**Hand-over after customer visit: gantry vacuum loader for stone slabs**

The buyer is an integrator who builds lines for engineered-quartz plants. He needs a floor-standing, two-axis gantry vacuum loader that takes slabs flat from a stack and lays them on a conveyor. Manual crane work is slow there and breaks slabs. He will take about 30 a year, each for a different site. The loader must therefore arrive in sections, bolt up on floors that are never level, and plug into his own control cabinet. He also supplies the fence with its interlocked gate.

- Payload 700 kg. Slabs are 1,600 mm wide, 20 to 50 mm thick, and 3,000 or 3,200 mm long; later sites run 3,600 mm.
- Stack and conveyor stand end to end, with centres 3,600 mm apart at the first site. Slab tops lie 150 to 800 mm above the floor and may be 30 mm out of level under the gripper.
- The stack's stand, up to 2,000 mm wide, is pushed in from the end. The conveyor leaves sideways.
- One slab a minute, two shifts.
- Frame and moving parts stay within 9.6 by 3.7 m of floor and 4.0 m of height. Mass without cabinet: 3,000 kg at most.
- A power cut must not drop the slab. With half of the vacuum system lost, the rest must still hold twice the load, the factor in EN 13155.
- A slab must not creep off endwise during travel.
- Supply: 380 V three-phase, 7 kW, and air at 6 bar.
- Wet quartz dust everywhere.
- Works cost: 32,000 euros without cabinet.

**Design reasoning**

## What the site asks of the machine

With about 495 kg of mast and gripper, the slab hangs with (495 + 700) × 9.81 = 11.7 kN. With a 405 kg carriage, 1,600 kg roll along the bridge.

One slab a minute is gentle. At 680 mm/s and 260 mm/s, two 3,600 mm trips and 1,780 mm of lifting (cups from 920 mm down to 150 at one end, to 800 at the other, and back) take 10.6 + 6.8 = 17.4 s. The rest is left for ramps, gripping and release, so I keep speeds and impact energy low.

## An open end for the stack, one post for the conveyor

| Choice | Taken | Alternative | Why it loses |
|---|---|---|---|
| Frame | Two-legged portal and one post | Two portals | The conveyor leaves sideways; a second opening only adds a leg, a crossbeam and anchors |
| Bridge | Two beams, mast between | One beam, mast beside it | A 450 mm mast beside a 150 mm beam hangs 300 mm off: 3.5 kN m of twist |
| Lift | Rigid mast climbing on chains | Rack on the mast | Needs another long, straight toothed seat; a chain needs only two anchors |
| Rail seats | Resin cast on welded flats | Milling the bridge | A 7.2 m weldment needs a very large mill, against the cost aim |

The portal leaves 2,370 mm between its floor plates for the 2,000 mm stand. The crossbeam lies on top of the bridge, so slab and gripper pass beneath it.

Each bridge beam is a 150 × 300 × 6 tube over a 6,970 mm span. Half the rolling weight at mid-span gives 7.85 kN × 6.97 m / 4 = 13.7 kN m, or 34 MPa, and 4 mm of sag. Our saw takes tube up to 6 m long, so each beam has a butt weld 1,074 mm from the portal's axis, where the stress is only 18 MPa.

## Straight rails on crooked weldments

The rails lie in 2 mm resin beds, cast against a master bar with a shoulder that sets the line. Ground 5 mm shims between blocks and carriage take up its welding errors. This serves the cost aim.

Travel uses size 30 rails, the mast size 35. The travel motor's 20 N m brake, through 10:1 and a 45 mm pinion radius, stops the loaded carriage with 4.4 kN, or 2.8 m/s². With the mast low, that tips it with at most 1,195 × 2.8 × 1.84 = 6.2 kN m. Over block rows 435 mm apart that is 7.1 kN a block. A full buffer hit, at 15 m/s², makes it 38 kN; blocks, screws and mast have still to be worked out for that.

## Climbing with 11.7 kN

Two duplex 16B chains are stretched along the mast, and two 15-tooth wheels on a cross shaft climb them. At 60.6 mm pitch radius the load asks 709 N m. The 4 kW gearmotor gives 850 N m, and its 60 N m brake holds 2,100 N m through the 35:1 gearbox.

Two 20B chains join gearmotor and shaft. Their 10.7 kN pull is far below the 95 kN strength of either one, so one may break.

The shaft's bending is at most 10.7 × 0.417 / 4 + 5.85 × 0.102 = 1.7 kN m. At 70 mm diameter that is 51 MPa, and about 61 at the wheels' 60 mm seats, where 1.3 kN m remain. With the keyways' notches, 42CrMo4 endures 130 MPa there. The tower's cheeks are welded to 20 mm ribs that run unbroken under the deck.

## Travelling, and stopping when the switch fails

A 1.5 kW gearmotor drives a module 3 pinion of 45 mm pitch radius: 94 N m gives 2,090 N, or 1.3 m/s². Safety switches drop the brake about 140 mm before the buffers. Behind them, two buffers take 480 J against ½ × 1,600 × 0.68² = 370 J. But a motor still driving at its 3,700 N peak adds 185 J over their 50 mm, which is too much: they must be larger, and the stops resized for their force. At 12 kN, 46 mm above its foot, a 60 × 20 stop post sees 138 MPa. Its foot, 20 mm thick with 53 mm of width left beside the bolt holes, takes 12 kN × 66 mm, or 224 MPa, so both are S355, which yields at 345.

## Holding on with half the vacuum

Each 250 mm cup seals on 238 mm and holds 2,670 N at 0.6 bar. Ten cups in two circuits would leave five, with a factor of 1.94 at best. I take twelve.

The circuits are interleaved, so either one holds the slab level. Its most loaded cup then carries 1,230 N, a factor of 2.17. Each circuit has its own ejector and check valve, and a sealed frame tube of about 11 litres as reservoir. Bistable valves keep their state without power.

Each cup slides 35 mm on a sprung stem for slabs that lie out of level. Four air-driven hooks swing under the slab's ends. Their clamps slide along the arms to suit each slab length.

## Pieces for thirty machines a year

No casting or press tool pays at this volume.

| Pieces | Material | Process |
|---|---|---|
| Legs, beams, mast, gripper frame | S235 tube | Sawn, drilled, welded |
| Flanges, deck, cheeks, gussets, hooks | S235 plate | Laser cut; threads and fits drilled after |
| Trays, chain brackets | S235 sheet and plate | Laser cut, bent |
| Rail seats, rack ledge | S235 bright flat | Sawn, tapped in a jig after welding |
| Lift shaft; pin wheels | 42CrMo4; 16MnCr5 | Turned, milled, ground; wheels case hardened |
| Cup stems, pins; bushes | C45; phosphor bronze | Turned |
| Manifolds | 6061-T6 | Sawn bar, drilled |

Rails, rack, gearmotors, roller chains, cups, valves and energy chains are bought.

## Plugging into someone else's cabinet

The cabinet's power and signal cables plug into two keyed sockets on the crossbeam. Motor cables run in a conduit, signals beside it, and all continue uncut through the travel energy chain. A second chain leads signals and air into the mast. Air enters at a filter unit on the near leg.

## Building and service

Floor plates are grouted, and jack screws level the feet. Bridge and crossbeam are bolted up, then the beds are cast and rails and rack fitted. Carriage and mast are joined on trestles and lowered between the beams as one unit. The gripper follows, then energy chains and hoses. With the mast propped and the lift gearmotor taken off, drawing out the two bearing housings frees the cross shaft.

## Check against the brief

| Target | Verdict |
|---|---|
| 700 kg | Met by the lift drive as drawn: 709 of 850 N m; to be worked out again with the heavier hooks and arms |
| 3,600 mm between centres | Met: about 3,950 between switches |
| Slab lengths | Met with the hooks as drawn, pivots set 1,460 to 1,760 from the middle. At 3,600 mm, open hooks need 3,900 between centres, so only 50 is spare for stronger ones; the buyer has yet to confirm that spacing |
| Slab tops 150 to 800 mm | Met: cups work from about 85 to 965 |
| 30 mm out of level | Met: 35 at each cup |
| 2,000 mm stand | Met: 2,370 clear |
| One slab a minute, two shifts | To be tested; motion takes 17.4 s. Wear life at 960 slabs a day is to be worked out |
| 9.6 × 3.7 × 4.0 m | Met: 8.68 × 3.31 × 3.59 at the ends of travel |
| 3,000 kg | 2,300 to 2,550 by estimate, without arrester and stronger hooks; to be weighed |
| Half the vacuum lost | 2.17 for a level, centred slab at rest, but only 2 at 0.55 bar or 48 mm off centre sideways; vacuum and centring must both be kept well inside these limits, or the cups enlarged |
| Power cut | Brakes and valves hold; holding time to be tested |
| Endwise creep | Not shown: two hooks resist about 195 N on a 50 mm slab, a brake stop pushes with 1,960 N. Friction must carry that, 0.21 with one circuit lost; it is to be measured wet, and the hooks must lock |
| 380 V, 7 kW | Met in steady motion: 4.5 kW, 5.6 at 80% efficiency; both drives at peak would take 10, so their ramps must be kept apart; starting peaks to be tested |
| 6 bar air | Hook cylinders pull 415 N at 6 bar; the ejectors' air use and the pressure left at them are to be worked out |
| Wet dust | Wipers and sealed bearings; open chains to be tested |
| Sections, uneven floors | Sections met: bolted joints. Jack screws level the feet, but only by a few millimetres until the foot bolts, with 22 mm of thread in the floor plates, are made longer |
| Cost | Not costed; resin beds, laser-cut plate and standard drives serve it. A costing, arrester and stronger hooks included, must precede release |

Weak spots:

- There is no fall arrester. A broken gearbox or cross shaft drops the load, so the fence is essential. It can't protect people who have come in through the gate, so a spring-applied arrester between carriage and mast must catch the 11.7 kN, plus what stronger hooks and arms add, and stay shut while the gate is open; its blow on the tower and on the cups' hold has to be worked out, and it adds cost and mass. Neither it nor the stronger hooks below are in the model that follows, and both hold up its release.
- In a full buffer hit, the slab stays put only if friction exceeds 10.5 / 25.2 kN = 0.42, which a wet slab may not give. The hooks can't catch it, nor are they rated to carry it. They must lock when shut and, with their clamps and arms, be resized to catch the slab as it drops on to them and stop it endwise, in a hit as in creep, yet reach at most 50 mm further out when open; the blows on the fingers and on the slab's edge have to be worked out, and the arms get heavier.
- The single post is softer sideways than the portal; sway is to be tested.

design.py (build123d, millimetres) builds the pieces and their assembly, and ends with product, the parts list, where each made piece names the folder of its shop programs. Its other words: bodies: what moves as one, the first standing still; joins: how the copies of a body hold; joints: a tree, each at 0 in the pose drawn; stops: copies that meet at the end of a range; loops: pins that close a linkage; couples: gears, screws, belts and cables; springs: their two ends; cables: drawn only; order: each copy with the way it comes from, and how far; show: about six seconds of the product at work; stands: false if it is held, hung or bolted down; mounted: what a wall, door or bench holds; carries: the load of its use; yearly: how many are made in a year; spec: the ratings, loads, sizes and flows of such a product; drives: what moves each axis; tools: tool points with their payload. Part 1 of 4:

FILE: design.py
"""Two-axis gantry vacuum loader for quartz slabs, 700 kg: welded frame, rack travel, chain lift, twelve cups, four hooks."""

from functools import cache
from math import acos, atan2, cos, degrees, hypot, pi, radians, sin, sqrt, tan

from build123d import *


# ---------------------------------------------------------------- sizes
CLEAR = {5: 5.5, 6: 6.6, 8: 9, 10: 11, 12: 13.5, 16: 17.5, 20: 22}  # clearance holes, ISO 273 medium
WASHER_T = {12: 2.5, 16: 3, 20: 3}  # ISO 7089
UNIT_FOOT = 6  # the mounting feet of bought units
VENT = 20  # vent and drain of closed tubes
GLAND_L, EARTH_LUG_T = 14, 1  # cable glands and ring lugs
PRESS = 0.06  # interference of the bronze bushes
G14, G14_PITCH = 13.16, 1.337  # G1/4 pipe thread, ISO 228

# Legs and feet; tubes are (width, height, wall)
LEG_X, LEG_Y, POST_X = -3480, 1415, 3490
LEG_TUBE, POST_TUBE = (260, 140, 6), (100, 300, 6)
FLOOR_T, FOOT_T, FLANGE_T, CAP_T = 25, 20, 15, 6
FOOT_TOP = FLOOR_T + FOOT_T
LEG_FLOOR, POST_FLOOR, FLOOR_RIM = (630, 460), (460, 760), 35
LEG_JACKS, POST_JACKS = (245, 160), (160, 310)
LEG_ANCHORS, POST_ANCHORS = ((205, 110), (0, 160)), ((95, 310), (160, 0))
FOOT_GUSSET, POST_GUSSET, HANGER_GUSSET, FLANGE_GUSSET = (120, 300, 12), (180, 300, 12), (55, 85, 10), (70, 50, 10)
LEG_GUSSETS, POST_GUSSETS = (110, 50), (30, 125)  # along the faces, from their middle
LEG_FLANGE, LEG_FLANGE_HOLES = (360, 240), (150, 90)
POST_FLANGE, POST_FLANGE_HOLES = (260, 420), (103, 170)

# Bridge and crossbeam
BRIDGE_L, BEAM_TUBE, BEAM_Y, BRIDGE_BOTTOM = 7200, (150, 300, 6), 415, 1465
BEAM_L = 6000  # the longest tube that the saw takes: an extension is butt welded on and ground flush
BEAM_X0 = CAP_T - BRIDGE_L / 2
SPLICE_X = -BEAM_X0 - BEAM_L
BRIDGE_TOP, BRIDGE_MID = BRIDGE_BOTTOM + BEAM_TUBE[1], BRIDGE_BOTTOM + BEAM_TUBE[1] / 2
BEAM_IN, BEAM_OUT = BEAM_Y - BEAM_TUBE[0] / 2, BEAM_Y + BEAM_TUBE[0] / 2
CROSS_L, CROSS_TUBE = 3050, (180, 280, 6)
CROSS_BOTTOM = BRIDGE_TOP + 2 * FLANGE_T
CROSS_MID = CROSS_BOTTOM + CROSS_TUBE[1] / 2
POST_TOP = BRIDGE_BOTTOM - 2 * FLANGE_T
HANGER, HANGER_HOLES = (290, 270), (118, 105)
CONDUIT_D, CONDUIT_HOLE, CONDUIT_Y, CONDUIT_Z = 42, 50, 580, 2028
TERMINAL_HALF, TERMINAL_HOLES, TERMINAL_BACK, TERMINAL_STRIP, TERMINAL_EARTH = 135, (60, 100), 3, (40, 100), (60, 0)
TERMINAL_WAY, SIGNAL_WAY, BUTTON_CABLE_Z = 62, -55, 1900  # glands: from the box's back, from its middle, above the floor
SOCKET, SOCKET_X = (96, 44, 28), 60  # 16 B housings for the cabinet's plugs
SIGNS = {"Warning": (-3000, 1570, 530, 190), "Notice": (-2530, 1570, 270, 185), "Rating": (-2200, 1520, 190, 70)}  # x, z, width, height

# Linear guides: rail (width, height, counterbore depth), block (width, height, length, body, hole spacing along, across)
RAIL_PITCH, RAIL_END, SHOULDER = 80, 20, 4  # each rail is pushed against a shoulder of that height
X_SEAT, Z_SEAT, BED = (50, 10), (50, 12), (44, 2)
SHIM_T = 5  # on each block's mounting face, ground to the gap and slope that the welded carriage leaves: it is too large to be milled
X_RAIL, X_BLOCK, X_RAIL_L, X_RAIL_MID = (28, 26, 12), (90, 42, 120, 93, 52, 72), 5160, -550  # size 30, long flanged blocks
Z_RAIL, Z_BLOCK, Z_RAIL_L, Z_RAIL_MID = (34, 29, 12), (70, 55, 112, 80, 50, 50), 1960, 1720  # size 35, narrow blocks
X_RAIL_Z = BRIDGE_TOP + X_SEAT[1] + BED[1]
# End stops. 1600 kg at 0.68 m/s are 370 J. A safety switch drops the brake 140 before the buffers, and it stops the carriage in 120.
STOP_X, STOP_SEAT, STOP_FOOT, STOP_POST, STOP_KEY = X_RAIL_L / 2 + 2, (110, 120, 15), (80, 80, 20), (72, 60, 20), (15, 80, 12)
STOP_Z, STOP_HOLES = BRIDGE_TOP + STOP_SEAT[2], ((42, -24), (42, 24))
STOP_BUFFER, STOP_BUFFER_Z, STOP_STUD = (50, 70), 1846, (10, 18)
CAM, CAM_X, CAM_TOP, CAM_HOLES, CAM_DROP = (280, 30, 3), (-2785, 1680), 1750, (3, 110), 19

# Rack and pinion
MODULE, PINION_TEETH, RACK_TEETH, RACK, BACKLASH = 3, 30, 480, 30, 0.2
TOOTH_PITCH, PINION_R = pi * MODULE, MODULE * PINION_TEETH / 2
RACK_BACK = BEAM_IN - 10  # clear of the ledge's weld
PINION_X, PINION_Y, RACK_Z = 110, RACK_BACK - RACK + MODULE - PINION_R, 1680
RACK_MID, RACK_L, RACK_HOLE_Y = PINION_X - 22 * TOOTH_PITCH, RACK_TEETH * TOOTH_PITCH, RACK_BACK - 11
RACK_HOLES, RACK_SINK, LEDGE = (18, 260), 9, (30, 20, 4530)  # the ledge ends behind the rack's roots, 4 clear of the pinion's tips
PINION_Z = RACK_Z + 3
PINION_BORE, PINION_L, PINION_KEY = 30, 50, (8, 7, 40)
SHROUD_D, SHROUD_WALL, SHROUD_Z, SHROUD_L, SHROUD_FLOOR = 114.3, 6, RACK_Z - 21, 130, 3  # DN100 pipe
SHROUD_NOTCH, SHROUD_SCREW_AT, SHROUD_SCREWS = (36, 55), 120, (30, 150, 270)  # notch for the rack: from the axis, height

# Carriage
DECK_X0, DECK_X1, DECK_Y, DECK_T, NOSE_X, NOSE_Y = -730, 50, 470, 15, 210, (-260, 380)
SKIRT_T, CROSS_SKIRT_T, SKIRT_H, SKIRT_R = 8, 12, 65, 10  # the cross skirts meet the buffers
SKIRT_Z = X_RAIL_Z + X_BLOCK[1]
DECK_Z = SKIRT_Z + SKIRT_H
DECK_TOP = DECK_Z + DECK_T
BLOCK_X, RISER, RISER_H = (-645, -20), (100, 90), SKIRT_H - SHIM_T
KEEPER, KEEPER_Z, KEEPER_SCREW_Z, KEEPER_BOLT_Z = (36, 65, 8), 1795, SKIRT_Z - 8, 1838
SWITCH_X, SWITCH_Y, SWITCH_Z, SWITCH_T, SWITCH_R, SWITCH_HOLES = (-455, -220), 507, 1795, 5, 6, (10, 50)
TRAVEL_BOLTS, TRAVEL_HUB, TRAVEL_HUB_L = (38, 76), 100, 140
LIFT_Y, LIFT_BOLTS_X, LIFT_BOLTS_Y, LIFT_FOOT_T, LIFT_FOOT_RIM = 120, (-18, 157), 82, 20, 18
TENSION_LUG, TENSION_GAP, TENSION_Z, TENSION_L = (50, 40, 15), 8, 24, 35  # its screw pushes the gearbox along its slots
BOX_AT, BOX, BOX_HOLES = (-40, -405), (180, 110, 80), 65
GREASE_AT, GREASE_HOLES, DECK_WAY, DECK_HOLE, DECK_EARTH = (-706, -335), 45, (-365, -150), 24, (-170, 300)

# Mast and tower
MAST_X, MAST_TUBE, MAST_Y, MAST_BOTTOM, MAST_TOP = -560, (150, 80, 5), 185, 665, 2916
MAST_FACE, MAST_IN, MAST_OUT = MAST_X + MAST_TUBE[0] / 2, MAST_Y - MAST_TUBE[1] / 2, MAST_Y + MAST_TUBE[1] / 2
WEB_X, WEB_T = MAST_FACE - 10, 5  # face of the web between the tubes
Z_RAIL_X = MAST_FACE + Z_SEAT[1] + BED[1]
GUIDE_X, GUIDE_T, GUIDE_SADDLE = Z_RAIL_X + Z_BLOCK[1] + SHIM_T, 20, 2020
BLOCK_Z = (1645, 2080)
CHEEK_Y, CHEEK_T, CHEEK_X, CHEEK_BOTTOM, CHEEK_TOP, TAIL_X = 228, 25, -442, 1580, 2305, -340
DECK_RIB_Y, DECK_RIB_T = CHEEK_Y + CHEEK_T, 20  # under the deck, against each cheek
BAR_T, BAR_X, BAR_HOLES, BAR_BUFFER_X = 25, (-434, -356), (-420, -372), -462
LIFT_RANGE, BUFFER_D, BUFFER_L = (-350, 650), 40, 25
MAST_REACH = -425  # how far the anchor lugs stand out
LUG_T, ANCHOR_LUG_Z, TOP_LUG_Z, LUG_RIB_Y = 20, 760, 2870, 70
LUG_RIB, STOP_LUG = (55, ANCHOR_LUG_Z - MAST_BOTTOM, 10), 60
STOP_RIB = (55, 80, 15)
STOP_BEAM = (LUG_T + STOP_RIB[1], 15)  # its welded edges lie behind the lug's face and the rib's far end
GUARD_TUBE, GUARD_Z, GUIDE_STRIP, GUIDE_STRIP_X = (30, 70, 3), (1450, 2650), (36, 3), -465
LIMIT_Y, LIMIT_Z, FLAG = 56, (1660, 1780), (59, 120, 15)

# Lift drive: two duplex 16B chains on the mast, two 20B chains from the gearmotor; ISO 606 (pitch, roller, inner width, plate height, plate thickness)
# Mast, gripper and slab hang with 11.7 kN: 2.9 kN and 1200 MPa on a roller of each strand; 5.3 kN and 18 MPa in the joints of each 20B chain,
# either of which holds the load alone (95 kN). The shaft bends with 1650 N m: 49 MPa at the sprocket's keyway, 61 at a wheel's, where it endures 130.
CHAIN_16B, CHAIN_20B, STRAND = (25.4, 15.88, 17, 21, 3.5), (31.75, 19.05, 19.6, 26, 4), 31.88
SHAFT_X, SHAFT_Z, COLLAR_D, SHAFT_FILLET, HUB_PLAY = -392, 2204, 80, 1.5, 0.02
KEYS = {50: (14, 9, 5.5, 3.8), 60: (18, 11, 7, 4.4), 70: (20, 12, 7.5, 4.9)}  # DIN 6885 by the shaft: width, height, depth in the shaft, in the hub
# Hubs: bore, outside, length, key's length, set screw from the toothed face; the gearbox has a 50 x 82 shaft end, ISO 775
WHEEL_HUB, SHAFT_HUB, OUTPUT_HUB = (60, 88, 72, 63, 59), (70, 100, 82, 70, 32), (50, 90, 82, 70, 32)
BEARING, RACEWAY_R, BEARING_Y, BEARING_FLOAT = (30, 62, 25), 27, 196, 0.3  # sealed 22206
JOURNAL_D, RING_SEAT_D = BEARING[0] + 0.02, BEARING[1] + 0.02  # m6 on the shaft; the outer ring slides in H7
SEAT_D, LEAD_IN = 72, 0.5  # H7 in the cheek, for the bearing housing
COVER_D, COVER_T, COVER_PCD, COVER_EYE, COVER_SHIM = 98, 8, 86, 34, 3
WHEEL_TEETH, WHEEL_TIP, WHEEL_T, WHEEL_GAP, WHEEL_NECK, TOOTH_RELIEF = 15, 70.7, 15.8, 8.2, 94, (2.5, 8)  # relief: a side, its height
WHEEL_R = WHEEL_TEETH * CHAIN_16B[0] / (2 * pi)
CHAIN_X, CHAIN_Y, CHAIN_BELOW, CHAIN_ABOVE = SHAFT_X - WHEEL_R, 106, 51, 22
SPROCKET_TEETH, SPROCKET_Y, SPROCKET_T, SPROCKET_ROWS = 13, 12, 18, (0, 45)  # both lie against a shoulder at that y, hub to the front
SPROCKET_R = CHAIN_20B[0] / (2 * sin(pi / SPROCKET_TEETH))
DRIVE_SPAN, DRIVE_ANGLE = SPROCKET_TEETH / 2 * CHAIN_20B[0], 60
DRIVE_Y = [SPROCKET_Y - z - SPROCKET_T / 2 for z in SPROCKET_ROWS]
OUTPUT_X, OUTPUT_Z = SHAFT_X + DRIVE_SPAN * cos(radians(DRIVE_ANGLE)), SHAFT_Z - DRIVE_SPAN * sin(radians(DRIVE_ANGLE))
SPROCKET_WASHER, PINION_WASHER = (64, 10), (42, 6)
BRUSH_H, BRUSH_STUD, BRUSH_GAP, BRUSH_Y = 21, 45, 0.5, (-CHAIN_Y, sum(DRIVE_Y) / 2, CHAIN_Y)  # they grease wheels and chains

# Gripper
GRIP_X, FRAME_TUBE, FRAME_Z = -530, (80, 80, 4), 590
FRAME_TOP, FRAME_HALF = FRAME_Z + FRAME_TUBE[1] / 2, FRAME_TUBE[0] / 2
SPINE_L, SPINE_Y, STUB_END, CENTRE_X = 2140, 220, 680, 90
CUP_X, CUP_OUT_X, CUP_OUT_Y = 690, 990, 550
MOUNT, MOUNT_T, MOUNT_HOLES = (330, 520), 20, ((140, 75), (140, 225))
ARM_TUBE, ARM_L, ARM_Y, ARM_PAD, ARM_BOLTS = (80, 50, 4), 3630, 615, (130, 80), 45
ARM_BOTTOM = FRAME_TOP + MOUNT_T
ARM_SPACER = (22, 4)  # diameter, wall: welded through the arm, it takes the bolt's pull
ARM_TOP, LID_T = ARM_BOTTOM + ARM_TUBE[1], 4
SLEEVE_D, SLEEVE_L, BUSH_D, BUSH_L, BUSH_FLANGE = 30, 92, 20, 20, (28, 3)
STEM_D, STEM_STOP_D, STEM_THREAD, STEM_NUT_L, STEM_TRAVEL, PLAY = 16, 18, 34, 22, 35, 0.1
CUP_D, CUP_Z, CUP_H, CUP_PORT, CUP_PORT_Z, CUP_GRIP = 250, 375, 58, 60, 36, 20
STEM_SOCKET = (6, 7, 10)  # hexagon, its depth, the drilled depth: a key holds the stem while its nuts are turned
SEAT_NUT = 8  # thin M16 nut: locks the cup and seats the spring
STEM_BOTTOM, SPRING_Z = CUP_Z + CUP_H - CUP_GRIP, CUP_Z + CUP_H + SEAT_NUT
GUIDE_BOTTOM, GUIDE_TOP = FRAME_Z - SLEEVE_L / 2 - BUSH_FLANGE[1], FRAME_Z + SLEEVE_L / 2 + BUSH_FLANGE[1]
SPRING_D, SPRING_WIRE, SPRING_COILS, SPRING_FREE, SPRING_L = 25, 2.5, 10, 110, GUIDE_BOTTOM - SPRING_Z
VALVE_PLATE, VALVE_X = (260, 520, 8), -835
VALVE_TOP = FRAME_TOP + VALVE_PLATE[2]
ISLAND_AT, EJECTOR_AT, RELEASE_AT = (-775, 0, 85), (-800, 150, 85), (-915, 75, 45)  # x, y, half the hole spacing
TANK_PORTS, PORT_BOSS, MANIFOLD_PAD_T = (-1010, -1060), (25, 12), 12
MANIFOLD, MANIFOLD_Z, GALLERY_D, GALLERY_Z, MANIFOLD_HOLES = (200, 35, 50), 565, 10, 24, (75, 40)
GALLERY_L, OUTLETS, INLETS, PORT = 90, (6, 30), (20, 52), (11.8, 13, 10, 8)  # port: core, its depth, thread's depth, passage

# Hooks, measured outward and up from the pivot. The cups carry the slab; closed, the fingers reach 80 under its ends and the shanks stand 38 from them.
# The clamps slide along the arms and are set to the slab: pivots at 1760 for the longest, as drawn, 1560 for 3200 and 1460 for 3000.
SLAB_L, HOOK_INSET = 3600, 40
HOOK_X, HOOK_Z, HOOK_T, HOOK_W, HOOK_BOSS = SLAB_L / 2 - HOOK_INSET, 580, 25, 32, 24
HOOK_LINE = ((0, 26), (203, 26), (318, -18), (272, -143))
PAD = (55, 10)
LEVER_PIN, LEVER_T, EYE_R, REAR_PIN, STROKE = (32, -58), 8, 11, (-290, 18), 75
PIN_D, PIVOT_D, HOOK_BUSH_D, CLEVIS_W, CLEVIS_SLOT, LUG_GAP, HOOK_LUG_T = 10, 16, 20, 24, 10.3, 27, 10
CLAMP_W, CLAMP_T, CLAMP_END, CLAMP_TOP_L, CLAMP_BASE_L, CLAMP_HOLES, CLAMP_HOLE_Y = 130, 12, 60, 315, 395, (-238, -42, 44), 50
CYLINDER_L = hypot(LEVER_PIN[0] - REAR_PIN[0], LEVER_PIN[1] - REAR_PIN[1])
CYLINDER_TILT = degrees(atan2(REAR_PIN[1] - LEVER_PIN[1], LEVER_PIN[0] - REAR_PIN[0]))


def lever_angle(reach):
    crank, base = hypot(*LEVER_PIN), hypot(*REAR_PIN)
    return degrees(acos((crank**2 + base**2 - reach**2) / (2 * crank * base)))


HOOK_SWING = lever_angle(CYLINDER_L) - lever_angle(CYLINDER_L - STROKE)

# Energy chains: the heading of each link in the XZ plane, from the fixed end
LINK_P, LINK_H, LINK_W, LINK_PIN, LINK_FOLD, END_HOLES = 62.5, 45, 100, 12, (-5, 31), (40, 20)
X_BEND, X_FIRST, X_CHAIN_AT = 30, 20, (720, 562, 1503)
Z_BEND, Z_FIRST, Z_CHAIN_AT = 20, 8, (-895, 0, 1985)
X_HEADINGS = [0] * X_FIRST + list(range(X_BEND, 180, X_BEND)) + [180] * 17 + [176, 172] + [168] * 11
Z_HEADINGS = [90] * Z_FIRST + list(range(90 - Z_BEND, -90, -Z_BEND)) + [-90] * 8
# The tray is a trough 6 wider than the chain and higher than both its runs. Left of the fixed end the upper run slides on two rows of glide bars,
# and the cables lie on the floor between them
TRAY, TRAY_T, TRAY_X, TRAY_BRACKETS, TRAY_BRACKET_W, TRAY_HOLE_Z = (1990, 112, 100), 3, (-2000, 0, 2000), (3, 800), 50, (120, 150)
TRAY_Y, TRAY_FLOOR = X_CHAIN_AT[1], X_CHAIN_AT[2] - LINK_H / 2 - 0.5
GLIDE, GLIDE_X, GLIDE_Y, GLIDE_HOLES, GLIDE_RAMP = (945, 46, 12), (-1715, -765, 185), 44, 120, (10, 3)
BRACKET_T, BRACKET_R = 6, 8
CONDUIT_END, CONDUIT_END_AT, CONDUIT_END_HOLES = (60, 56, 60), (-2450, TRAY_Y - 22), 15  # beyond the chain's reach
BEAM_EARTH = (-2300, 1650)
AIR_UNIT_AT, AIR_HOLES, STOP_BUTTON_Z, BUTTON_HOLES = (-3495, 790), (30, 45), 1200, 45

X_RANGE = (X_RAIL_MID - STOP_X + STOP_BUFFER[1] - DECK_X0, X_RAIL_MID + STOP_X - STOP_BUFFER[1] - DECK_X1)

# ---------------------------------------------------------------- helpers
UP, DOWN, RIGHT, LEFT, BACK, FRONT = (0, 0, 1), (0, 0, -1), (1, 0, 0), (-1, 0, 0), (0, 1, 0), (0, -1, 0)
SIDES, CUT = (-1, 1), Mode.SUBTRACT


def at(x, y, z, turn=0):
    return Location((x, y, z), (0, 0, turn))


def facing(point, way, x_dir=None):
    """A place whose z points the given way."""
    return Location(Plane(point, x_dir or (BACK if way[0] else RIGHT), way))


def upright(point, way, up=UP):
    """A place for a standing plate: its x points the given way, its y up."""
    return Location(Plane(point, way, Vector(way).cross(Vector(up))))


def corners(x, y):
    """The point and its mirror images."""
    return sorted({(a * x, b * y) for a in SIDES for b in SIDES})


def row(count, pitch):
    return [(i - (count - 1) / 2) * pitch for i in range(count)]


def polar(radius, angle):
    return radius * cos(radians(angle)), radius * sin(radians(angle))


def rail_holes(length):
    return row(round((length - 2 * RAIL_END) / RAIL_PITCH) + 1, RAIL_PITCH)


def block(x0, x1, y0, y1, z0, z1, mode=Mode.ADD):
    with Locations(((x0 + x1) / 2, (y0 + y1) / 2, (z0 + z1) / 2)):
        Box(abs(x1 - x0), abs(y1 - y0), abs(z1 - z0), mode=mode)


def boss(d, length, points, way=UP, mode=Mode.ADD):
    with Locations(*[facing(p, way) for p in points]):
        Cylinder(d / 2, length, align=(Align.CENTER, Align.CENTER, Align.MIN), mode=mode)


def drill(d, depth, points, way=DOWN):
    boss(d, depth, points, way, CUT)


def outline(*points):
    with BuildSketch() as sketch:
        with BuildLine():
            Polyline(*points, close=True)
        make_face()
    return sketch.sketch if sketch.face().normal_at().Z > 0 else Sketch([-sketch.face()])


def tube_section(tube, hollow=True):
    """Cold-formed hollow section, EN 10219: corner radius twice the wall."""
    w, h, wall = tube
    with BuildSketch() as sketch:
        RectangleRounded(w, h, 2 * wall)
        if hollow:
            RectangleRounded(w - 2 * wall, h - 2 * wall, wall, mode=CUT)
    return sketch.sketch


def bent_section(points, thickness, radius):
    """A strip along the points, which are its middle line, with that inside radius at each bend."""
    with BuildSketch() as sketch:
        with BuildLine():
            FilletPolyline(*points, radius=radius + thickness / 2)
        trace(line_width=thickness)
    return sketch.sketch


def lying_tube(tube, length):
    with BuildPart() as part:
        extrude(Plane.YZ * tube_section(tube), length / 2, both=True)
    return part.part


def standing_tube(tube, length):
    with BuildPart() as part:
        extrude(tube_section(tube), length)
    return part.part


def tube_cap(tube, thickness):
    with BuildPart() as part:
        extrude(tube_section(tube, False), thickness)
    return part.part


def plate(length, width, thickness, holes=None, corner=0):
    """A centred rectangular plate; holes: {diameter: points}."""
    with BuildPart() as part:
        with BuildSketch():
            RectangleRounded(length, width, corner) if corner else Rectangle(length, width)
        extrude(amount=thickness)
        for d, points in (holes or {}).items():
            with Locations(*points):
                Hole(d / 2)
    return part.part


def gusset(foot, height, thickness):
    land = thickness + 2
    with BuildPart() as part:
        extrude(outline((0, 0), (foot, 0), (foot, land), (land, height), (0, height)), thickness / 2, both=True)
    return part.part


def turned(profile):
    """A round piece about z from its (radius, z) corners."""
    with BuildPart() as part:
        revolve(Plane.XZ * outline(*profile), Axis.Z)
    return part.part


def key_slot(width, length):
    with BuildSketch() as sketch:
        SlotOverall(length, width, rotation=90)
    return sketch.sketch


def hexagon(across, height, z=0, mode=Mode.ADD):
    with BuildSketch(Plane.XY.offset(z), mode=Mode.PRIVATE) as sketch:
        RegularPolygon(across / 2, 6, major_radius=False)
    extrude(sketch.sketch, height, mode=mode)


def pins_of(start, headings):
    """Where the hinge pins of an energy chain lie."""
    pins = [start]
    for heading in headings:
        (x, y, z), (dx, dz) = pins[-1], polar(LINK_P, heading)
        pins.append((x + dx, y, z + dz))
    return pins


X_PINS, Z_PINS = pins_of(X_CHAIN_AT, X_HEADINGS), pins_of(Z_CHAIN_AT, Z_HEADINGS)
TOW_X, TOW_Z = X_PINS[-1][0] - END_HOLES[0], X_PINS[-1][2] - LINK_H / 2 - 0.5
OUTRIGGER_X, OUTRIGGER_HOLES = Z_CHAIN_AT[0] + LINK_H / 2 + 0.5, (-705, 30)
TRAY_END_X = X_CHAIN_AT[0] - END_HOLES[0]


# ---------------------------------------------------------------- legs and crossbeam
def anchor_points(anchors):
    return [p for anchor in anchors for p in corners(*anchor)]


def floor_plate(size, anchors):
    """Grouted into the floor, and the foot's M20 bolts go into it; its anchor bars in the concrete are left out"""
    return plate(*size, FLOOR_T, {20: anchor_points(anchors)})


def foot_plate(size, anchors, jacks):
    return plate(*(s - 2 * FLOOR_RIM for s in size), FOOT_T, {CLEAR[20]: anchor_points(anchors), 20: corners(*jacks), 2 * VENT: [(0, 0)]})


def make_leg_floor_plate():
    return floor_plate(LEG_FLOOR, LEG_ANCHORS)


def make_post_floor_plate():
    return floor_plate(POST_FLOOR, POST_ANCHORS)


def make_leg_foot():
    return foot_plate(LEG_FLOOR, LEG_ANCHORS, LEG_JACKS)


def make_post_foot():
    return foot_plate(POST_FLOOR, POST_ANCHORS, POST_JACKS)


def make_near_leg():
    with BuildPart() as part:
        add(make_far_leg())
        drill(6, LEG_TUBE[2], [(AIR_UNIT_AT[0] - LEG_X + s * AIR_HOLES[0], -LEG_TUBE[1] / 2, AIR_UNIT_AT[1] + AIR_HOLES[1] - FOOT_TOP) for s in SIDES], BACK)
        drill(5, LEG_TUBE[2], [(s * BUTTON_HOLES, LEG_TUBE[1] / 2, STOP_BUTTON_Z - FOOT_TOP) for s in SIDES], FRONT)  # stop button
    return part.part


def make_far_leg():
    return standing_tube(LEG_TUBE, BRIDGE_TOP - FOOT_TOP)


def make_post():
    return standing_tube(POST_TUBE, POST_TOP - FOOT_TOP)


def make_foot_gusset():
    return gusset(*FOOT_GUSSET)


def make_post_gusset():
    return gusset(*POST_GUSSET)


def make_hanger_gusset():
    return gusset(*HANGER_GUSSET)


def make_flange_gusset():
    return gusset(*FLANGE_GUSSET)


def make_leg_flange():
    return plate(*LEG_FLANGE, FLANGE_T, {CLEAR[20]: corners(*LEG_FLANGE_HOLES)}, 5)


def make_post_flange():
    return plate(*POST_FLANGE, FLANGE_T, {CLEAR[20]: corners(*POST_FLANGE_HOLES)}, 5)


def make_hanger_plate():
    return plate(*HANGER, FLANGE_T, {CLEAR[20]: corners(*HANGER_HOLES)}, 5)


def make_crossbeam():
    """The conduit passes straight through both walls."""
    with BuildPart() as part:
        add(lying_tube(CROSS_TUBE, CROSS_L - 2 * CAP_T))
        drill(CONDUIT_HOLE, CROSS_TUBE[0], [(CONDUIT_Y, -CROSS_TUBE[0] / 2, CONDUIT_Z - CROSS_MID)], BACK)
    return part.part


def make_crossbeam_cap():
    return tube_cap(CROSS_TUBE, CAP_T)


def make_terminal_cap():
    """The far cap carries the terminal box."""
    with BuildPart() as part:
        add(tube_cap(CROSS_TUBE, CAP_T))
        with Locations(TERMINAL_EARTH, *corners(*TERMINAL_HOLES)):
            Hole(3)
    return part.part


# ---------------------------------------------------------------- bridge
CAM_SCREWS = [(x + u, CAM_TOP - CAM_DROP) for x in CAM_X for u in row(*CAM_HOLES)]
TRAY_BRACKET_X = [x + u for x in TRAY_X for u in row(*TRAY_BRACKETS)]
TRAY_SCREWS = [(x, TRAY_FLOOR + z) for x in TRAY_BRACKET_X for z in TRAY_HOLE_Z]
GLIDE_SCREWS = [(x + u, TRAY_Y + v) for x in GLIDE_X for u, v in corners(GLIDE_HOLES, GLIDE_Y)]
FLOOR_SCREWS = [(CONDUIT_END_AT[0] + s * CONDUIT_END_HOLES, CONDUIT_END_AT[1]) for s in SIDES] + [(TRAY_END_X, TRAY_Y + s * END_HOLES[1]) for s in SIDES]


def beam_length(x0, x1, side, screws):
    """A length of the bridge tube, vented into the tie on that side and tapped M6 on the other."""
    face = side * BEAM_TUBE[0] / 2
    with BuildPart() as part:
        extrude(Plane.YZ.offset(x0) * tube_section(BEAM_TUBE), x1 - x0)
        drill(VENT, BEAM_TUBE[2], [(x, face, 0) for x in (LEG_X, POST_X) if x0 < x < x1], (0, -side, 0))
        drill(6, BEAM_TUBE[2], [(x, -face, z - BRIDGE_MID) for x, z in screws if x0 < x < x1], (0, side, 0))
    return part.part


def make_near_beam():
    return beam_length(SPLICE_X, -BEAM_X0, 1, CAM_SCREWS)


def make_far_beam():
    return beam_length(SPLICE_X, -BEAM_X0, -1, [*TRAY_SCREWS, BEAM_EARTH])


def make_near_extension():
    return beam_length(BEAM_X0, SPLICE_X, 1, CAM_SCREWS)


def make_far_extension():
    return beam_length(BEAM_X0, SPLICE_X, -1, TRAY_SCREWS)


def make_bridge_tie():
    return lying_tube(BEAM_TUBE, 2 * BEAM_IN)


def make_beam_cap():
    return tube_cap(BEAM_TUBE, CAP_T)


def make_travel_seat():
    return plate(2 * STOP_X, *X_SEAT, {8: [(x, 0) for x in rail_holes(X_RAIL_L)]})


def rail_bed(rail, length):
    """Resin cast on the seat against a levelled master bar, straight to 0.05 a metre, with a shoulder along the rail's -y side:
    bridge and mast are too large to be milled after welding"""
    width, thickness = BED
    with BuildPart() as part:
        add(plate(length, width, thickness, {CLEAR[8]: [(x, 0) for x in rail_holes(length)]}))
        block(-length / 2, length / 2, -width / 2, -rail[0] / 2, thickness, thickness + SHOULDER)
    return part.part


def make_travel_bed():
    return rail_bed(X_RAIL, X_RAIL_L)


def make_rack_ledge():
    return plate(LEDGE[2], *LEDGE[:2], {8: [(x, RACK_HOLE_Y - BEAM_IN + LEDGE[0] / 2) for x in row(*RACK_HOLES)]})


def make_stop_seat():
    """Reaches out to the beam's corners"""
    return plate(*STOP_SEAT, {12: [(u - STOP_SEAT[0] / 2, v) for u, v in STOP_HOLES]})


def make_stop_key():
    """Welded behind the stop's foot, it takes the blow off the bolts"""
    return plate(*STOP_KEY)


def make_stop_foot():
    return plate(*STOP_FOOT, {CLEAR[12]: [(u - STOP_FOOT[0] / 2, v) for u, v in STOP_HOLES]})


def make_stop_post():
    return plate(*STOP_POST, {STOP_STUD[0]: [(STOP_BUFFER_Z - STOP_Z - STOP_FOOT[2] - STOP_POST[0] / 2, 0)]})


def make_switch_cam():
    length, leg, wall = CAM
    with BuildPart() as part:
        extrude(Plane.YZ * outline((0, 0), (leg, 0), (leg, wall), (wall, wall), (wall, leg), (0, leg)), length / 2, both=True)
        drill(CLEAR[6], wall, [(x, wall, CAM_DROP) for x in row(*CAM_HOLES)], FRONT)
    return part.part


TRAY_WALL = (TRAY[1] - TRAY_T) / 2
TRAY_LINE = [(-TRAY_WALL, TRAY[2]), (-TRAY_WALL, -TRAY_T / 2), (TRAY_WALL, -TRAY_T / 2), (TRAY_WALL, TRAY[2])]
TRAY_BRACKET_LINE = [(BRACKET_T / 2, TRAY_HOLE_Z[1] + 15), (BRACKET_T / 2, -TRAY_T - BRACKET_T / 2), (TRAY_Y - BEAM_OUT + TRAY[1] / 2, -TRAY_T - BRACKET_T / 2)]


def trough(middle):
    """The length of tray about that x, with the holes that fall in it."""
    with BuildPart() as part:
        extrude(Plane.YZ * bent_section(TRAY_LINE, TRAY_T, TRAY_T), TRAY[0] / 2, both=True)
        for d, screws in ((CLEAR[5], GLIDE_SCREWS), (CLEAR[6], FLOOR_SCREWS)):
            drill(d, TRAY_T, [(x - middle, y - TRAY_Y, 0) for x, y in screws if abs(x - middle) < TRAY[0] / 2])
    return part.part


def make_tray():
    """The left one carries the conduit's end and a pair of glide bars; in the right one the holes only drain."""
    return trough(TRAY_X[0])


def make_middle_tray():
    """Carries two pairs of glide bars and the energy chain's fixed end."""
    return trough(TRAY_X[1])


def make_tray_bracket():
    """Welded under the tray, it keeps the screws out of the chain's lane"""
    with BuildPart() as part:
        extrude(Plane.YZ * bent_section(TRAY_BRACKET_LINE, BRACKET_T, BRACKET_R), TRAY_BRACKET_W / 2, both=True)
        drill(CLEAR[6], BRACKET_T, [(0, 0, z) for z in TRAY_HOLE_Z], BACK)
    return part.part


GLIDE_TAP = (12, 15)  # thread, drilled depth


def make_glide_bar():
    """Stands on its edge, level with the lower run; held near its middle, it is free to grow"""
    (length, high, thick), (run, drop) = GLIDE, GLIDE_RAMP
    half = [(length / 2, 0), (length / 2, high - drop), (length / 2 - run, high)]
    with BuildPart() as part:
        extrude(outline(*half, *[(-x, y) for x, y in half[::-1]]), thick / 2, both=True)
        for d, depth in zip((5, 4.2), GLIDE_TAP):
            drill(d, depth, [(s * GLIDE_HOLES, 0, 0) for s in SIDES], BACK)
    return part.part


def make_warning_plate():
    return plate(*SIGNS["Warning"][2:], 1, corner=5)


def make_notice_plate():
    return plate(*SIGNS["Notice"][2:], 1, corner=5)


def make_rating_plate():
    return plate(*SIGNS["Rating"][2:], 1, corner=5)


# ---------------------------------------------------------------- carriage and tower
RISER_HOLES = corners(X_BLOCK[4] / 2, X_BLOCK[5] / 2)
BLOCK_BOLTS = [(x + u, s * BEAM_Y + v) for s in SIDES for x in BLOCK_X for u, v in RISER_HOLES]
LIFT_BOLTS = [(OUTPUT_X + u, LIFT_Y + s * LIFT_BOLTS_Y) for u in LIFT_BOLTS_X for s in SIDES]
NOSE_BOLTS = [(PINION_X + u, PINION_Y + v) for u, v in corners(*TRAVEL_BOLTS)]
BOX_SCREWS = [(BOX_AT[0] + s * BOX_HOLES, BOX_AT[1] + BOX[1] / 2 + 10) for s in SIDES]
GREASE_SCREWS = [(GREASE_AT[0], GREASE_AT[1] + s * GREASE_HOLES) for s in SIDES]
OUTRIGGER_BOLTS = [(OUTRIGGER_HOLES[0], s * OUTRIGGER_HOLES[1]) for s in SIDES]
GUIDE_SCREWS = [(s * MAST_Y + u, z + v) for s in SIDES for z in BLOCK_Z for u, v in corners(Z_BLOCK[5] / 2, Z_BLOCK[4] / 2)]
TOW_SCREWS, TOW_HOLE_Z, TOW_RIM = (-120, -50), 1832, 20


def make_deck():
    wide, back = CHEEK_Y + CHEEK_T, MAST_X - MAST_TUBE[0] / 2 - 15
    with BuildPart() as part:
        with BuildSketch() as sketch:
            add(outline((DECK_X0, -DECK_Y), (DECK_X1, -DECK_Y), (DECK_X1, NOSE_Y[0]), (NOSE_X, NOSE_Y[0]), (NOSE_X, NOSE_Y[1]), (DECK_X1, NOSE_Y[1]),
                (DECK_X1, DECK_Y), (DECK_X0, DECK_Y)))
            fillet(sketch.vertices().group_by(Axis.X)[-1], SKIRT_R + SKIRT_T)
            half = [(back, wide), (TAIL_X, wide), (TAIL_X, CHEEK_Y), (GUIDE_X + GUIDE_T, CHEEK_Y)]
            add(outline(*half, *[(x, -y) for x, y in half[::-1]]), mode=CUT)  # mast opening, with slots for the cheeks
            with Locations(*LIFT_BOLTS):
                SlotOverall(CLEAR[12] + 12, CLEAR[12] + 1.5, mode=CUT)  # tension of the drive chain
            with Locations(*NOSE_BOLTS):
                SlotOverall(CLEAR[12] + 6, CLEAR[12] + 1.5, rotation=90, mode=CUT)  # mesh of the pinion
        extrude(amount=DECK_T)
        for d, points in {18: BLOCK_BOLTS, TRAVEL_HUB + 6: [(PINION_X, PINION_Y)], 6: [*BOX_SCREWS, *GREASE_SCREWS, DECK_EARTH], 10: OUTRIGGER_BOLTS,
            DECK_HOLE: [DECK_WAY]}.items():
            with Locations(*points):
                Hole(d / 2)
    return part.part


def side_skirt(holes):
    mid = (DECK_X0 + DECK_X1) / 2
    return plate(DECK_X1 - DECK_X0, SKIRT_H, SKIRT_T, {d: [(x - mid, z - SKIRT_Z - SKIRT_H / 2) for x, z in points] for d, points in holes.items()})


def make_front_skirt():
    return side_skirt({6: [(x + s * SWITCH_HOLES[0], SWITCH_Z + SWITCH_HOLES[1]) for x in SWITCH_X for s in SIDES], 8: [(x, KEEPER_BOLT_Z) for x in BLOCK_X]})


def make_back_skirt():
    return side_skirt({8: [(TOW_X + u, TOW_HOLE_Z) for u in TOW_SCREWS]})


def make_cross_skirt():
    return plate(2 * (DECK_Y - SKIRT_T), SKIRT_H, CROSS_SKIRT_T)


def make_deck_rib():
    """Runs unbroken between the cross skirts, and leads the tower's load and tipping moment from its cheek to them"""
    return plate(DECK_X1 - DECK_X0 - 2 * CROSS_SKIRT_T, SKIRT_H, DECK_RIB_T)


NOSE_REACH, NOSE_HALF = NOSE_X - DECK_X1 - SKIRT_T / 2, (NOSE_Y[1] - NOSE_Y[0] - SKIRT_T) / 2
NOSE_LINE = [(0, -NOSE_HALF), (NOSE_REACH, -NOSE_HALF), (NOSE_REACH, NOSE_HALF), (0, NOSE_HALF)]


def make_nose_skirt():
    with BuildPart() as part:
        extrude(bent_section(NOSE_LINE, SKIRT_T, SKIRT_R), SKIRT_H, dir=UP)
    return part.part


def make_riser():
    """Stands between a ball block and the deck"""
    return plate(*RISER, RISER_H, {CLEAR[10]: RISER_HOLES})


def make_travel_shim():
    return plate(*RISER, SHIM_T, {CLEAR[10]: RISER_HOLES})


def make_lift_shim():
    return plate(Z_BLOCK[3], Z_BLOCK[0], SHIM_T, {CLEAR[8]: corners(Z_BLOCK[4] / 2, Z_BLOCK[5] / 2)})


def make_block_keeper():
    """Its set screw pushes the block against the bolts, square to the rail."""
    middle = KEEPER_Z + KEEPER[1] / 2
    return plate(*KEEPER, {8: [(0, KEEPER_SCREW_Z - middle)], CLEAR[8]: [(0, KEEPER_BOLT_Z - middle)]}, 4)


def make_tension_lug():
    return plate(*TENSION_LUG, {10: [(0, TENSION_Z - TENSION_LUG[1] / 2)]})


SWITCH_LINE = [(SWITCH_Y - DECK_Y + 18, -SWITCH_T / 2), (SWITCH_T / 2, -SWITCH_T / 2), (SWITCH_T / 2, SWITCH_HOLES[1] + 12)]


def make_switch_bracket():
    with BuildPart() as part:
        extrude(Plane.XZ * bent_section(SWITCH_LINE, SWITCH_T, SWITCH_R), 20, both=True)
        drill(18, SWITCH_T, [(SWITCH_Y - DECK_Y, 0, 0)])  # M18 x 1
        drill(CLEAR[6], SWITCH_T, [(0, s * SWITCH_HOLES[0], SWITCH_HOLES[1]) for s in SIDES], RIGHT)
    return part.part


TOW_OUT = X_CHAIN_AT[1] - DECK_Y
TOW_LINE = [(BRACKET_T / 2, SKIRT_Z - TOW_Z), (BRACKET_T / 2, -BRACKET_T / 2), (TOW_OUT + LINK_W / 2, -BRACKET_T / 2)]


def make_tow_bracket():
    """Draws the travel energy chain"""
    with BuildPart() as part:
        extrude(Plane.YZ.offset(TOW_RIM) * bent_section(TOW_LINE, BRACKET_T, BRACKET_R), 2 * TOW_RIM - TOW_SCREWS[0], dir=LEFT)
        drill(CLEAR[6], BRACKET_T, [(0, TOW_OUT + s * END_HOLES[1], 0) for s in SIDES])
        drill(CLEAR[8], BRACKET_T, [(u, 0, TOW_HOLE_Z - TOW_Z) for u in TOW_SCREWS], BACK)
    return part.part


OUTRIGGER_REACH, OUTRIGGER_HIGH = OUTRIGGER_HOLES[0] - OUTRIGGER_X, Z_CHAIN_AT[2] - END_HOLES[0] - DECK_TOP
OUTRIGGER_LINE = [(OUTRIGGER_REACH + 25, BRACKET_T / 2), (BRACKET_T / 2, BRACKET_T / 2), (BRACKET_T / 2, OUTRIGGER_HIGH + 20)]


def make_outrigger():
    """Carries the fixed end of the lift energy chain."""
    with BuildPart() as part:
        extrude(Plane.XZ * bent_section(OUTRIGGER_LINE, BRACKET_T, BRACKET_R), LINK_W / 2, both=True)
        drill(CLEAR[10], BRACKET_T, [(OUTRIGGER_REACH, y, BRACKET_T) for _, y in OUTRIGGER_BOLTS])
        drill(CLEAR[6], BRACKET_T, [(0, s * END_HOLES[1], OUTRIGGER_HIGH) for s in SIDES], RIGHT)
    return part.part


CHEEK_OUTLINE = ((CHEEK_X, CHEEK_BOTTOM), (BAR_X[1], CHEEK_BOTTOM), (TAIL_X, SKIRT_Z), (TAIL_X, DECK_TOP), (-232, DECK_TOP), (-232, DECK_TOP + 16),
    (-305, 2000), (-305, 2260), (-355, CHEEK_TOP), (CHEEK_X, CHEEK_TOP))
COVER_HOLES = [polar(COVER_PCD / 2, 45 + 90 * i) for i in range(4)]


def make_tower_cheek():
    """About the lift shaft's axis. Bored singly; a mandrel through both bores lines the cheeks up for welding, and the bearings align themselves."""
    with BuildPart() as part:
        extrude(outline(*[(x - SHAFT_X, z - SHAFT_Z) for x, z in CHEEK_OUTLINE]), CHEEK_T)
        Hole(SEAT_D / 2)
        chamfer(part.edges().filter_by(GeomType.CIRCLE), LEAD_IN)
        with Locations(*COVER_HOLES):
            Hole(3)
        for z, way in ((CHEEK_TOP, FRONT), (CHEEK_BOTTOM, BACK)):
            drill(8.5, 32, [(x - SHAFT_X, z - SHAFT_Z, CHEEK_T / 2) for x in BAR_HOLES], way)
            drill(10, 25, [(x - SHAFT_X, z - SHAFT_Z, CHEEK_T / 2) for x in BAR_HOLES], way)
    return part.part


def make_guide_plate():
    """Joins the cheeks and carries the four lift blocks"""
    bottom, saddle, top = (z - BLOCK_Z[0] for z in (CHEEK_BOTTOM, GUIDE_SADDLE, BLOCK_Z[1] + 50))
    half = [(CHEEK_Y, bottom), (CHEEK_Y, top), (MAST_IN, top), (MAST_IN - 20, saddle)]
    with BuildPart() as part:
        with BuildSketch():
            add(outline(*half, *[(-y, z) for y, z in half[::-1]]))
            with Locations((-55, 100)):
                RectangleRounded(150, 200, 30, mode=CUT)
        extrude(amount=GUIDE_T)
        for d, points in {CLEAR[8]: GUIDE_SCREWS, 18: [(LIMIT_Y, z) for z in LIMIT_Z]}.items():
            with Locations(*[(y, z - BLOCK_Z[0]) for y, z in points]):
                Hole(d / 2)
    return part.part


def make_stop_bar():
    """Ties the cheeks at top and bottom; its tongue carries a lift buffer, and the upper one the grease brushes."""
    wide = CHEEK_Y + CHEEK_T
    half = [(BAR_X[1], wide), (BAR_X[0], wide), (BAR_X[0], 45), (BAR_BUFFER_X - 22, 25)]
    with BuildPart() as part:
        extrude(outline(*[(x - BAR_BUFFER_X, s * y) for s in SIDES for x, y in half[::s]]), BAR_T)
        Hole(4)
        with Locations(*[(x - BAR_BUFFER_X, s * (wide - CHEEK_T / 2)) for x in BAR_HOLES for s in SIDES]):
            Hole(CLEAR[10] / 2)
        with Locations(*[(SHAFT_X - BAR_BUFFER_X, y) for y in BRUSH_Y]):
            Hole(5)
    return part.part


WHEEL_W = STRAND + WHEEL_T
WHEEL_Y = CHAIN_Y - WHEEL_W / 2
KEYWAYS = {WHEEL_HUB: [s * (WHEEL_Y + WHEEL_HUB[2] / 2) for s in SIDES], SHAFT_HUB: [SPROCKET_Y - SHAFT_HUB[2] / 2]}
KEY_PLAY = 0.05  # D10 in the hubs
CENTRE_HOLE = 3.5  # depth of the 60 degree centres that the shaft is turned and ground between
SHAFT_END, ABUTMENT = BEARING_Y + BEARING[2] - 1, (18, BEARING_Y - 6)  # it goes in between the cheeks with its wheels and bearings on
WHEEL_SEAT, SPROCKET_SEAT = ((hub[0] - HUB_PLAY) / 2 for hub in (WHEEL_HUB, SHAFT_HUB))
SHAFT_STEPS = {  # toward each end: the radius and place of each shoulder, and the radius that it rises to
    1: [(*ABUTMENT, WHEEL_SEAT), (WHEEL_SEAT, WHEEL_Y, COLLAR_D / 2)],
    -1: [(*ABUTMENT, WHEEL_SEAT), (WHEEL_SEAT, WHEEL_Y, SPROCKET_SEAT), (SPROCKET_SEAT, -SPROCKET_Y, COLLAR_D / 2)],
}
JOURNAL = ((JOURNAL_D / 2 - 1, SHAFT_END), (JOURNAL_D / 2, SHAFT_END - 1), (JOURNAL_D / 2, BEARING_Y), (ABUTMENT[0], BEARING_Y))


def shaft_profile(side):
    """From that end to the collar, z measured toward the end."""
    return [*JOURNAL, *[point for r, z, top in SHAFT_STEPS[side] for point in ((r, z), (top - 1, z), (top, z - 1))]]


def keyway(hub, z):
    width, _, depth, _ = KEYS[hub[0]]
    extrude(Plane((hub[0] / 2 - depth, 0, z), BACK, RIGHT) * key_slot(width, hub[3]), depth, mode=CUT)


def make_lift_shaft():
    """Each hub lies against a shoulder of its own, which sets its chain's line."""
    centre = [(0, SHAFT_END - CENTRE_HOLE), (CENTRE_HOLE * tan(radians(30)), SHAFT_END)]
    roots = [(round(r, 2), round(side * z, 2)) for side in SIDES for r, z, _ in SHAFT_STEPS[side]]
    with BuildPart() as part:
        add(turned([(r, side * z) for side in SIDES for r, z in [*centre, *shaft_profile(side)][::-side]]))
        fillet([e for e in part.edges().filter_by(GeomType.CIRCLE) if (round(e.radius, 2), round(e.arc_center.Z, 2)) in roots], SHAFT_FILLET)
        for hub, places in KEYWAYS.items():
            for z in places:
                keyway(hub, z)
    return part.part


def wheel_gap():
    """One flank of a tooth gap about +x, an involute of the pitch circle: the end of the root arc, its middle, the tip."""
    last = sqrt(WHEEL_TIP**2 - WHEEL_R**2)
    rolls = (WHEEL_GAP, (WHEEL_GAP + 2 * last) / 3, last)
    return [polar(hypot(WHEEL_R, s), degrees((WHEEL_GAP + s) / WHEEL_R - atan2(s, WHEEL_R))) for s in rolls]


def hub_bore(hub):
    """Bore, keyway toward +x and the M8 set screw over the key."""
    bore, outside, length, _, screw_at = hub
    r, (width, _, _, depth) = bore / 2, KEYS[bore]
    add(turned([(0, 0), (r + 1, 0), (r, 1), (r, length - 1), (r + 1, length), (0, length)]), mode=CUT)
    block(0, r + depth, -(width + KEY_PLAY) / 2, (width + KEY_PLAY) / 2, 0, length, CUT)
    drill(8, outside / 2, [(outside / 2, 0, screw_at)], LEFT)


def tooth_row(z, tip, thickness):
    """The section of a row of teeth from its face at z, relieved on both sides, ISO 606."""
    side, high = TOOTH_RELIEF
    return [(tip - high, z), (tip, z + side), (tip, z + thickness - side), (tip - high, z + thickness)]


WHEEL_PROFILE = (
    *tooth_row(0, WHEEL_TIP, WHEEL_T), (WHEEL_NECK / 2, WHEEL_T), (WHEEL_NECK / 2, STRAND), *tooth_row(STRAND, WHEEL_TIP, WHEEL_T),
    (WHEEL_HUB[1] / 2, WHEEL_W), (WHEEL_HUB[1] / 2, WHEEL_HUB[2] - 1), (WHEEL_HUB[1] / 2 - 1, WHEEL_HUB[2]),
)


def make_pin_wheel():
    """A row of teeth for each strand; the relief leads in a chain that is 3 off its line."""
    root, flank, tip = wheel_gap()
    with BuildPart() as part:
        add(turned([(0, 0), *WHEEL_PROFILE, (0, WHEEL_HUB[2])]))
        with BuildSketch(mode=Mode.PRIVATE) as gap:
            with BuildLine():
                ThreePointArc(root, (WHEEL_R - WHEEL_GAP, 0), (root[0], -root[1]))
                for s in SIDES:
                    ThreePointArc(*[(x, s * y) for x, y in (root, flank, tip)])
                Polyline(tip, (WHEEL_TIP + 5, tip[1]), (WHEEL_TIP + 5, -tip[1]), (tip[0], -tip[1]))
            make_face()
        with BuildSketch():
            with PolarLocations(0, WHEEL_TEETH, 180):
                add(gap.sketch)
        extrude(amount=WHEEL_W, mode=CUT)
        hub_bore(WHEEL_HUB)
    return part.part


COVER_Y = CHEEK_Y + CHEEK_T + COVER_SHIM
HOUSING_L, HOUSING_R = COVER_Y - BEARING_Y + 3, (SEAT_D - 0.03) / 2

HOUSING_PROFILE = (
    (COVER_D / 2 - 1, COVER_T), (COVER_D / 2, COVER_T - 1), (COVER_D / 2, 0), (HOUSING_R, 0), (HOUSING_R, 1 - HOUSING_L), (HOUSING_R - 1, -HOUSING_L),
)
RING_SEAT_L = 3 + BEARING[2] + BEARING_FLOAT / 2
HOUSING_BORES = ((RING_SEAT_D, RING_SEAT_L), (55, RING_SEAT_L + 3), (COVER_EYE, HOUSING_L + COVER_T))  # diameter, depth from the mouth


def make_bearing_housing():
    """Slides in through the cheek and over the outer ring, which alone its shoulder meets; drawing both out frees the shaft."""
    with BuildPart() as part:
        add(turned([(0, COVER_T), *HOUSING_PROFILE, (0, -HOUSING_L)]))
        for d, depth in HOUSING_BORES:
            drill(d, depth, [(0, 0, -HOUSING_L)], UP)
        chamfer(part.edges().group_by(Axis.Z)[0].sort_by(SortBy.RADIUS)[0], 1)
        with Locations(*COVER_HOLES):
            Hole(CLEAR[6] / 2)
    return part.part


def make_housing_shim():
    """Picked from 1 to 6 thick: the two take up the welded tower's width, centre the wheels in their chains and leave the shaft its float"""
    with BuildPart() as part:
        boss(COVER_D, COVER_SHIM, [(0, 0, 0)])
        Hole(SEAT_D / 2 + 0.25)
        with Locations(*COVER_HOLES):
            Hole(CLEAR[6] / 2)
    return part.part


def make_sprocket_washer():
    with BuildPart() as part:
        boss(*SPROCKET_WASHER, [(0, 0, 0)])
        Hole(CLEAR[16] / 2)
    return part.part


def make_pinion_washer():
    with BuildPart() as part:
        boss(*PINION_WASHER, [(0, 0, 0)])
        Hole(CLEAR[10] / 2)
    return part.part


def make_pinion_shroud():
    """Slips over the gearbox's hub and keeps fingers out of the mesh"""
    r = SHROUD_D / 2
    with BuildPart() as part:
        boss(SHROUD_D, SHROUD_L, [(0, 0, 0)])
        Hole(r - SHROUD_WALL)
        block(-r, r, SHROUD_NOTCH[0], r, 0, SHROUD_NOTCH[1], CUT)
        for angle in SHROUD_SCREWS:
            drill(6, SHROUD_WALL + 1, [(*polar(r, angle), SHROUD_SCREW_AT)], (*polar(-1, angle), 0))
    return part.part


def make_shroud_floor():
    with BuildPart() as part:
        with BuildSketch():
            Circle(SHROUD_D / 2 - 2)
            with Locations((0, SHROUD_NOTCH[0])):
                Rectangle(SHROUD_D, SHROUD_D, align=(Align.CENTER, Align.MIN), mode=CUT)
        extrude(amount=SHROUD_FLOOR)
    return part.part


# ---------------------------------------------------------------- mast
MOUNT_BOLTS = anchor_points(MOUNT_HOLES)
TIE_T = 8
TIE_X, TIE_Z = Z_PINS[-1][0] - LINK_H / 2 - 0.5, Z_PINS[-1][2] - END_HOLES[0]


def make_mast_tube():
    return standing_tube(MAST_TUBE, MAST_TOP - MAST_BOTTOM)


def make_mast_web():
    return plate(MAST_TOP - MAST_BOTTOM, 2 * MAST_IN, WEB_T)


def make_lift_seat():
    return plate(Z_RAIL_L, *Z_SEAT, {8: [(z, 0) for z in rail_holes(Z_RAIL_L)]})


def make_lift_bed():
    """Both are cast against one master, with the mast on its back, so that they lie parallel and in one plane."""
    return rail_bed(Z_RAIL, Z_RAIL_L)


def make_mast_cap():
    return tube_cap((MAST_TUBE[0], 2 * MAST_OUT, MAST_TUBE[2]), CAP_T)


def make_mast_foot():
    return plate(*MOUNT, FLANGE_T, {CLEAR[16]: MOUNT_BOLTS, VENT: [(MAST_X - GRIP_X, s * MAST_Y) for s in SIDES]}, 10)


def make_anchor_lug():
    """The chains are stretched between two of these, and the load hangs on the lower one; it is notched round the tubes' corners."""
    with BuildPart() as part:
        with BuildSketch():
            with Locations((WEB_X - CHAIN_X, 0)):
                Rectangle(MAST_REACH - WEB_X, 2 * MAST_IN + 26, align=(Align.MIN, Align.CENTER))
            with Locations(*[(MAST_X - CHAIN_X, s * MAST_Y) for s in SIDES]):
                add(tube_section(MAST_TUBE, False), mode=CUT)
        extrude(amount=LUG_T)
        with Locations(*[(0, s * CHAIN_Y) for s in SIDES]):
            Hole(CLEAR[16] / 2)
    return part.part


def make_lug_rib():
    """Takes the load from the foot up to the anchor lug."""
    return plate(*LUG_RIB)


def make_stop_lug():
    return plate(STOP_LUG, STOP_LUG, LUG_T)


def make_stop_rib():
    """Backs a stop lug, so that the buffer can't pry it out of the web; the lower one stands on the anchor lug"""
    return plate(*STOP_RIB)


def make_stop_beam():
    """Behind the web, it leads a stop lug's load into the tubes"""
    return plate(2 * MAST_IN, *STOP_BEAM)


def make_limit_flag():
    return plate(*FLAG)


def make_chain_guard():
    """Keeps a lift chain on its wheel"""
    return standing_tube(GUARD_TUBE, GUARD_Z[1] - GUARD_Z[0])


def make_guide_strip():
    """One on each side of a guard, 2 from the chain's pins: the chain can't sway off the teeth"""
    return plate(GUARD_Z[1] - GUARD_Z[0], *GUIDE_STRIP)


def make_mast_tie():
    """Carries the moving end of the lift energy chain"""
    return plate(2 * MAST_IN, 50, TIE_T, {CLEAR[6]: corners(END_HOLES[1], 0)})


# ---------------------------------------------------------------- gripper
STUB_L, STUB_Y = STUB_END - LID_T - SPINE_Y - FRAME_HALF, SPINE_Y + FRAME_HALF
UNIT_SCREWS = [(ISLAND_AT[0], s * ISLAND_AT[2]) for s in SIDES] + [(x + t * half, s * y) if along else (x, s * y + t * half)
    for (x, y, half), along in ((EJECTOR_AT, True), (RELEASE_AT, False)) for s in SIDES for t in SIDES]


def make_spine():
    """Welded tight, it is the vacuum reservoir of one circuit."""
    with BuildPart() as part:
        add(lying_tube(FRAME_TUBE, SPINE_L - 2 * LID_T))
        drill(SLEEVE_D, FRAME_TUBE[1], [(s * x, 0, FRAME_HALF) for s in SIDES for x in (CUP_X, CUP_OUT_X)])
        drill(GALLERY_D, FRAME_TUBE[2], [(x - GRIP_X, 0, FRAME_HALF) for x in TANK_PORTS])
    return part.part


def make_port_boss():
    with BuildPart() as part:
        boss(*PORT_BOSS, [(0, 0, 0)])
        Hole(G14 / 2)
    return part.part


def make_cross_tube():
    return lying_tube(FRAME_TUBE, 2 * (SPINE_Y - FRAME_HALF))


def make_manifold_pad():
    return plate(MANIFOLD[0], MANIFOLD[2], MANIFOLD_PAD_T, {6: [(s * MANIFOLD_HOLES[0], MANIFOLD_HOLES[1] - MANIFOLD[2] / 2) for s in SIDES]})


def make_stub():
    with BuildPart() as part:
        extrude(Plane.YZ * tube_section(FRAME_TUBE), STUB_L)
        drill(SLEEVE_D, FRAME_TUBE[1], [(CUP_OUT_Y - STUB_Y, 0, FRAME_HALF)])
    return part.part


def make_frame_cap():
    return tube_cap(FRAME_TUBE, LID_T)


SENSOR_AT, SENSOR_HOLES = (-100, 22), 12


def make_sensor_cap():
    """Closes one stub and carries the slab sensor."""
    with BuildPart() as part:
        extrude(outline((FRAME_HALF, -FRAME_HALF), (FRAME_HALF, FRAME_HALF), (-125, FRAME_HALF), (-125, 8), (-FRAME_HALF, -FRAME_HALF)), LID_T)
        with Locations(*[(SENSOR_AT[0] + s * SENSOR_HOLES, SENSOR_AT[1]) for s in SIDES]):
            Hole(CLEAR[5] / 2)
    return part.part


def make_mount_plate():
    return plate(*MOUNT, MOUNT_T, {16: MOUNT_BOLTS}, 10)


def make_valve_plate():
    return plate(*VALVE_PLATE, {6: [(x - VALVE_X, y) for x, y in UNIT_SCREWS]}, 10)


def make_arm_pad():
    return plate(*ARM_PAD, MOUNT_T, {12: corners(ARM_BOLTS, 0)}, 5)


def make_arm():
    with BuildPart() as part:
        add(lying_tube(ARM_TUBE, ARM_L - 2 * LID_T))
        drill(ARM_SPACER[0], ARM_TUBE[1], [(s * CUP_X + t * ARM_BOLTS, 0, ARM_TUBE[1] / 2) for s in SIDES for t in SIDES])
    return part.part
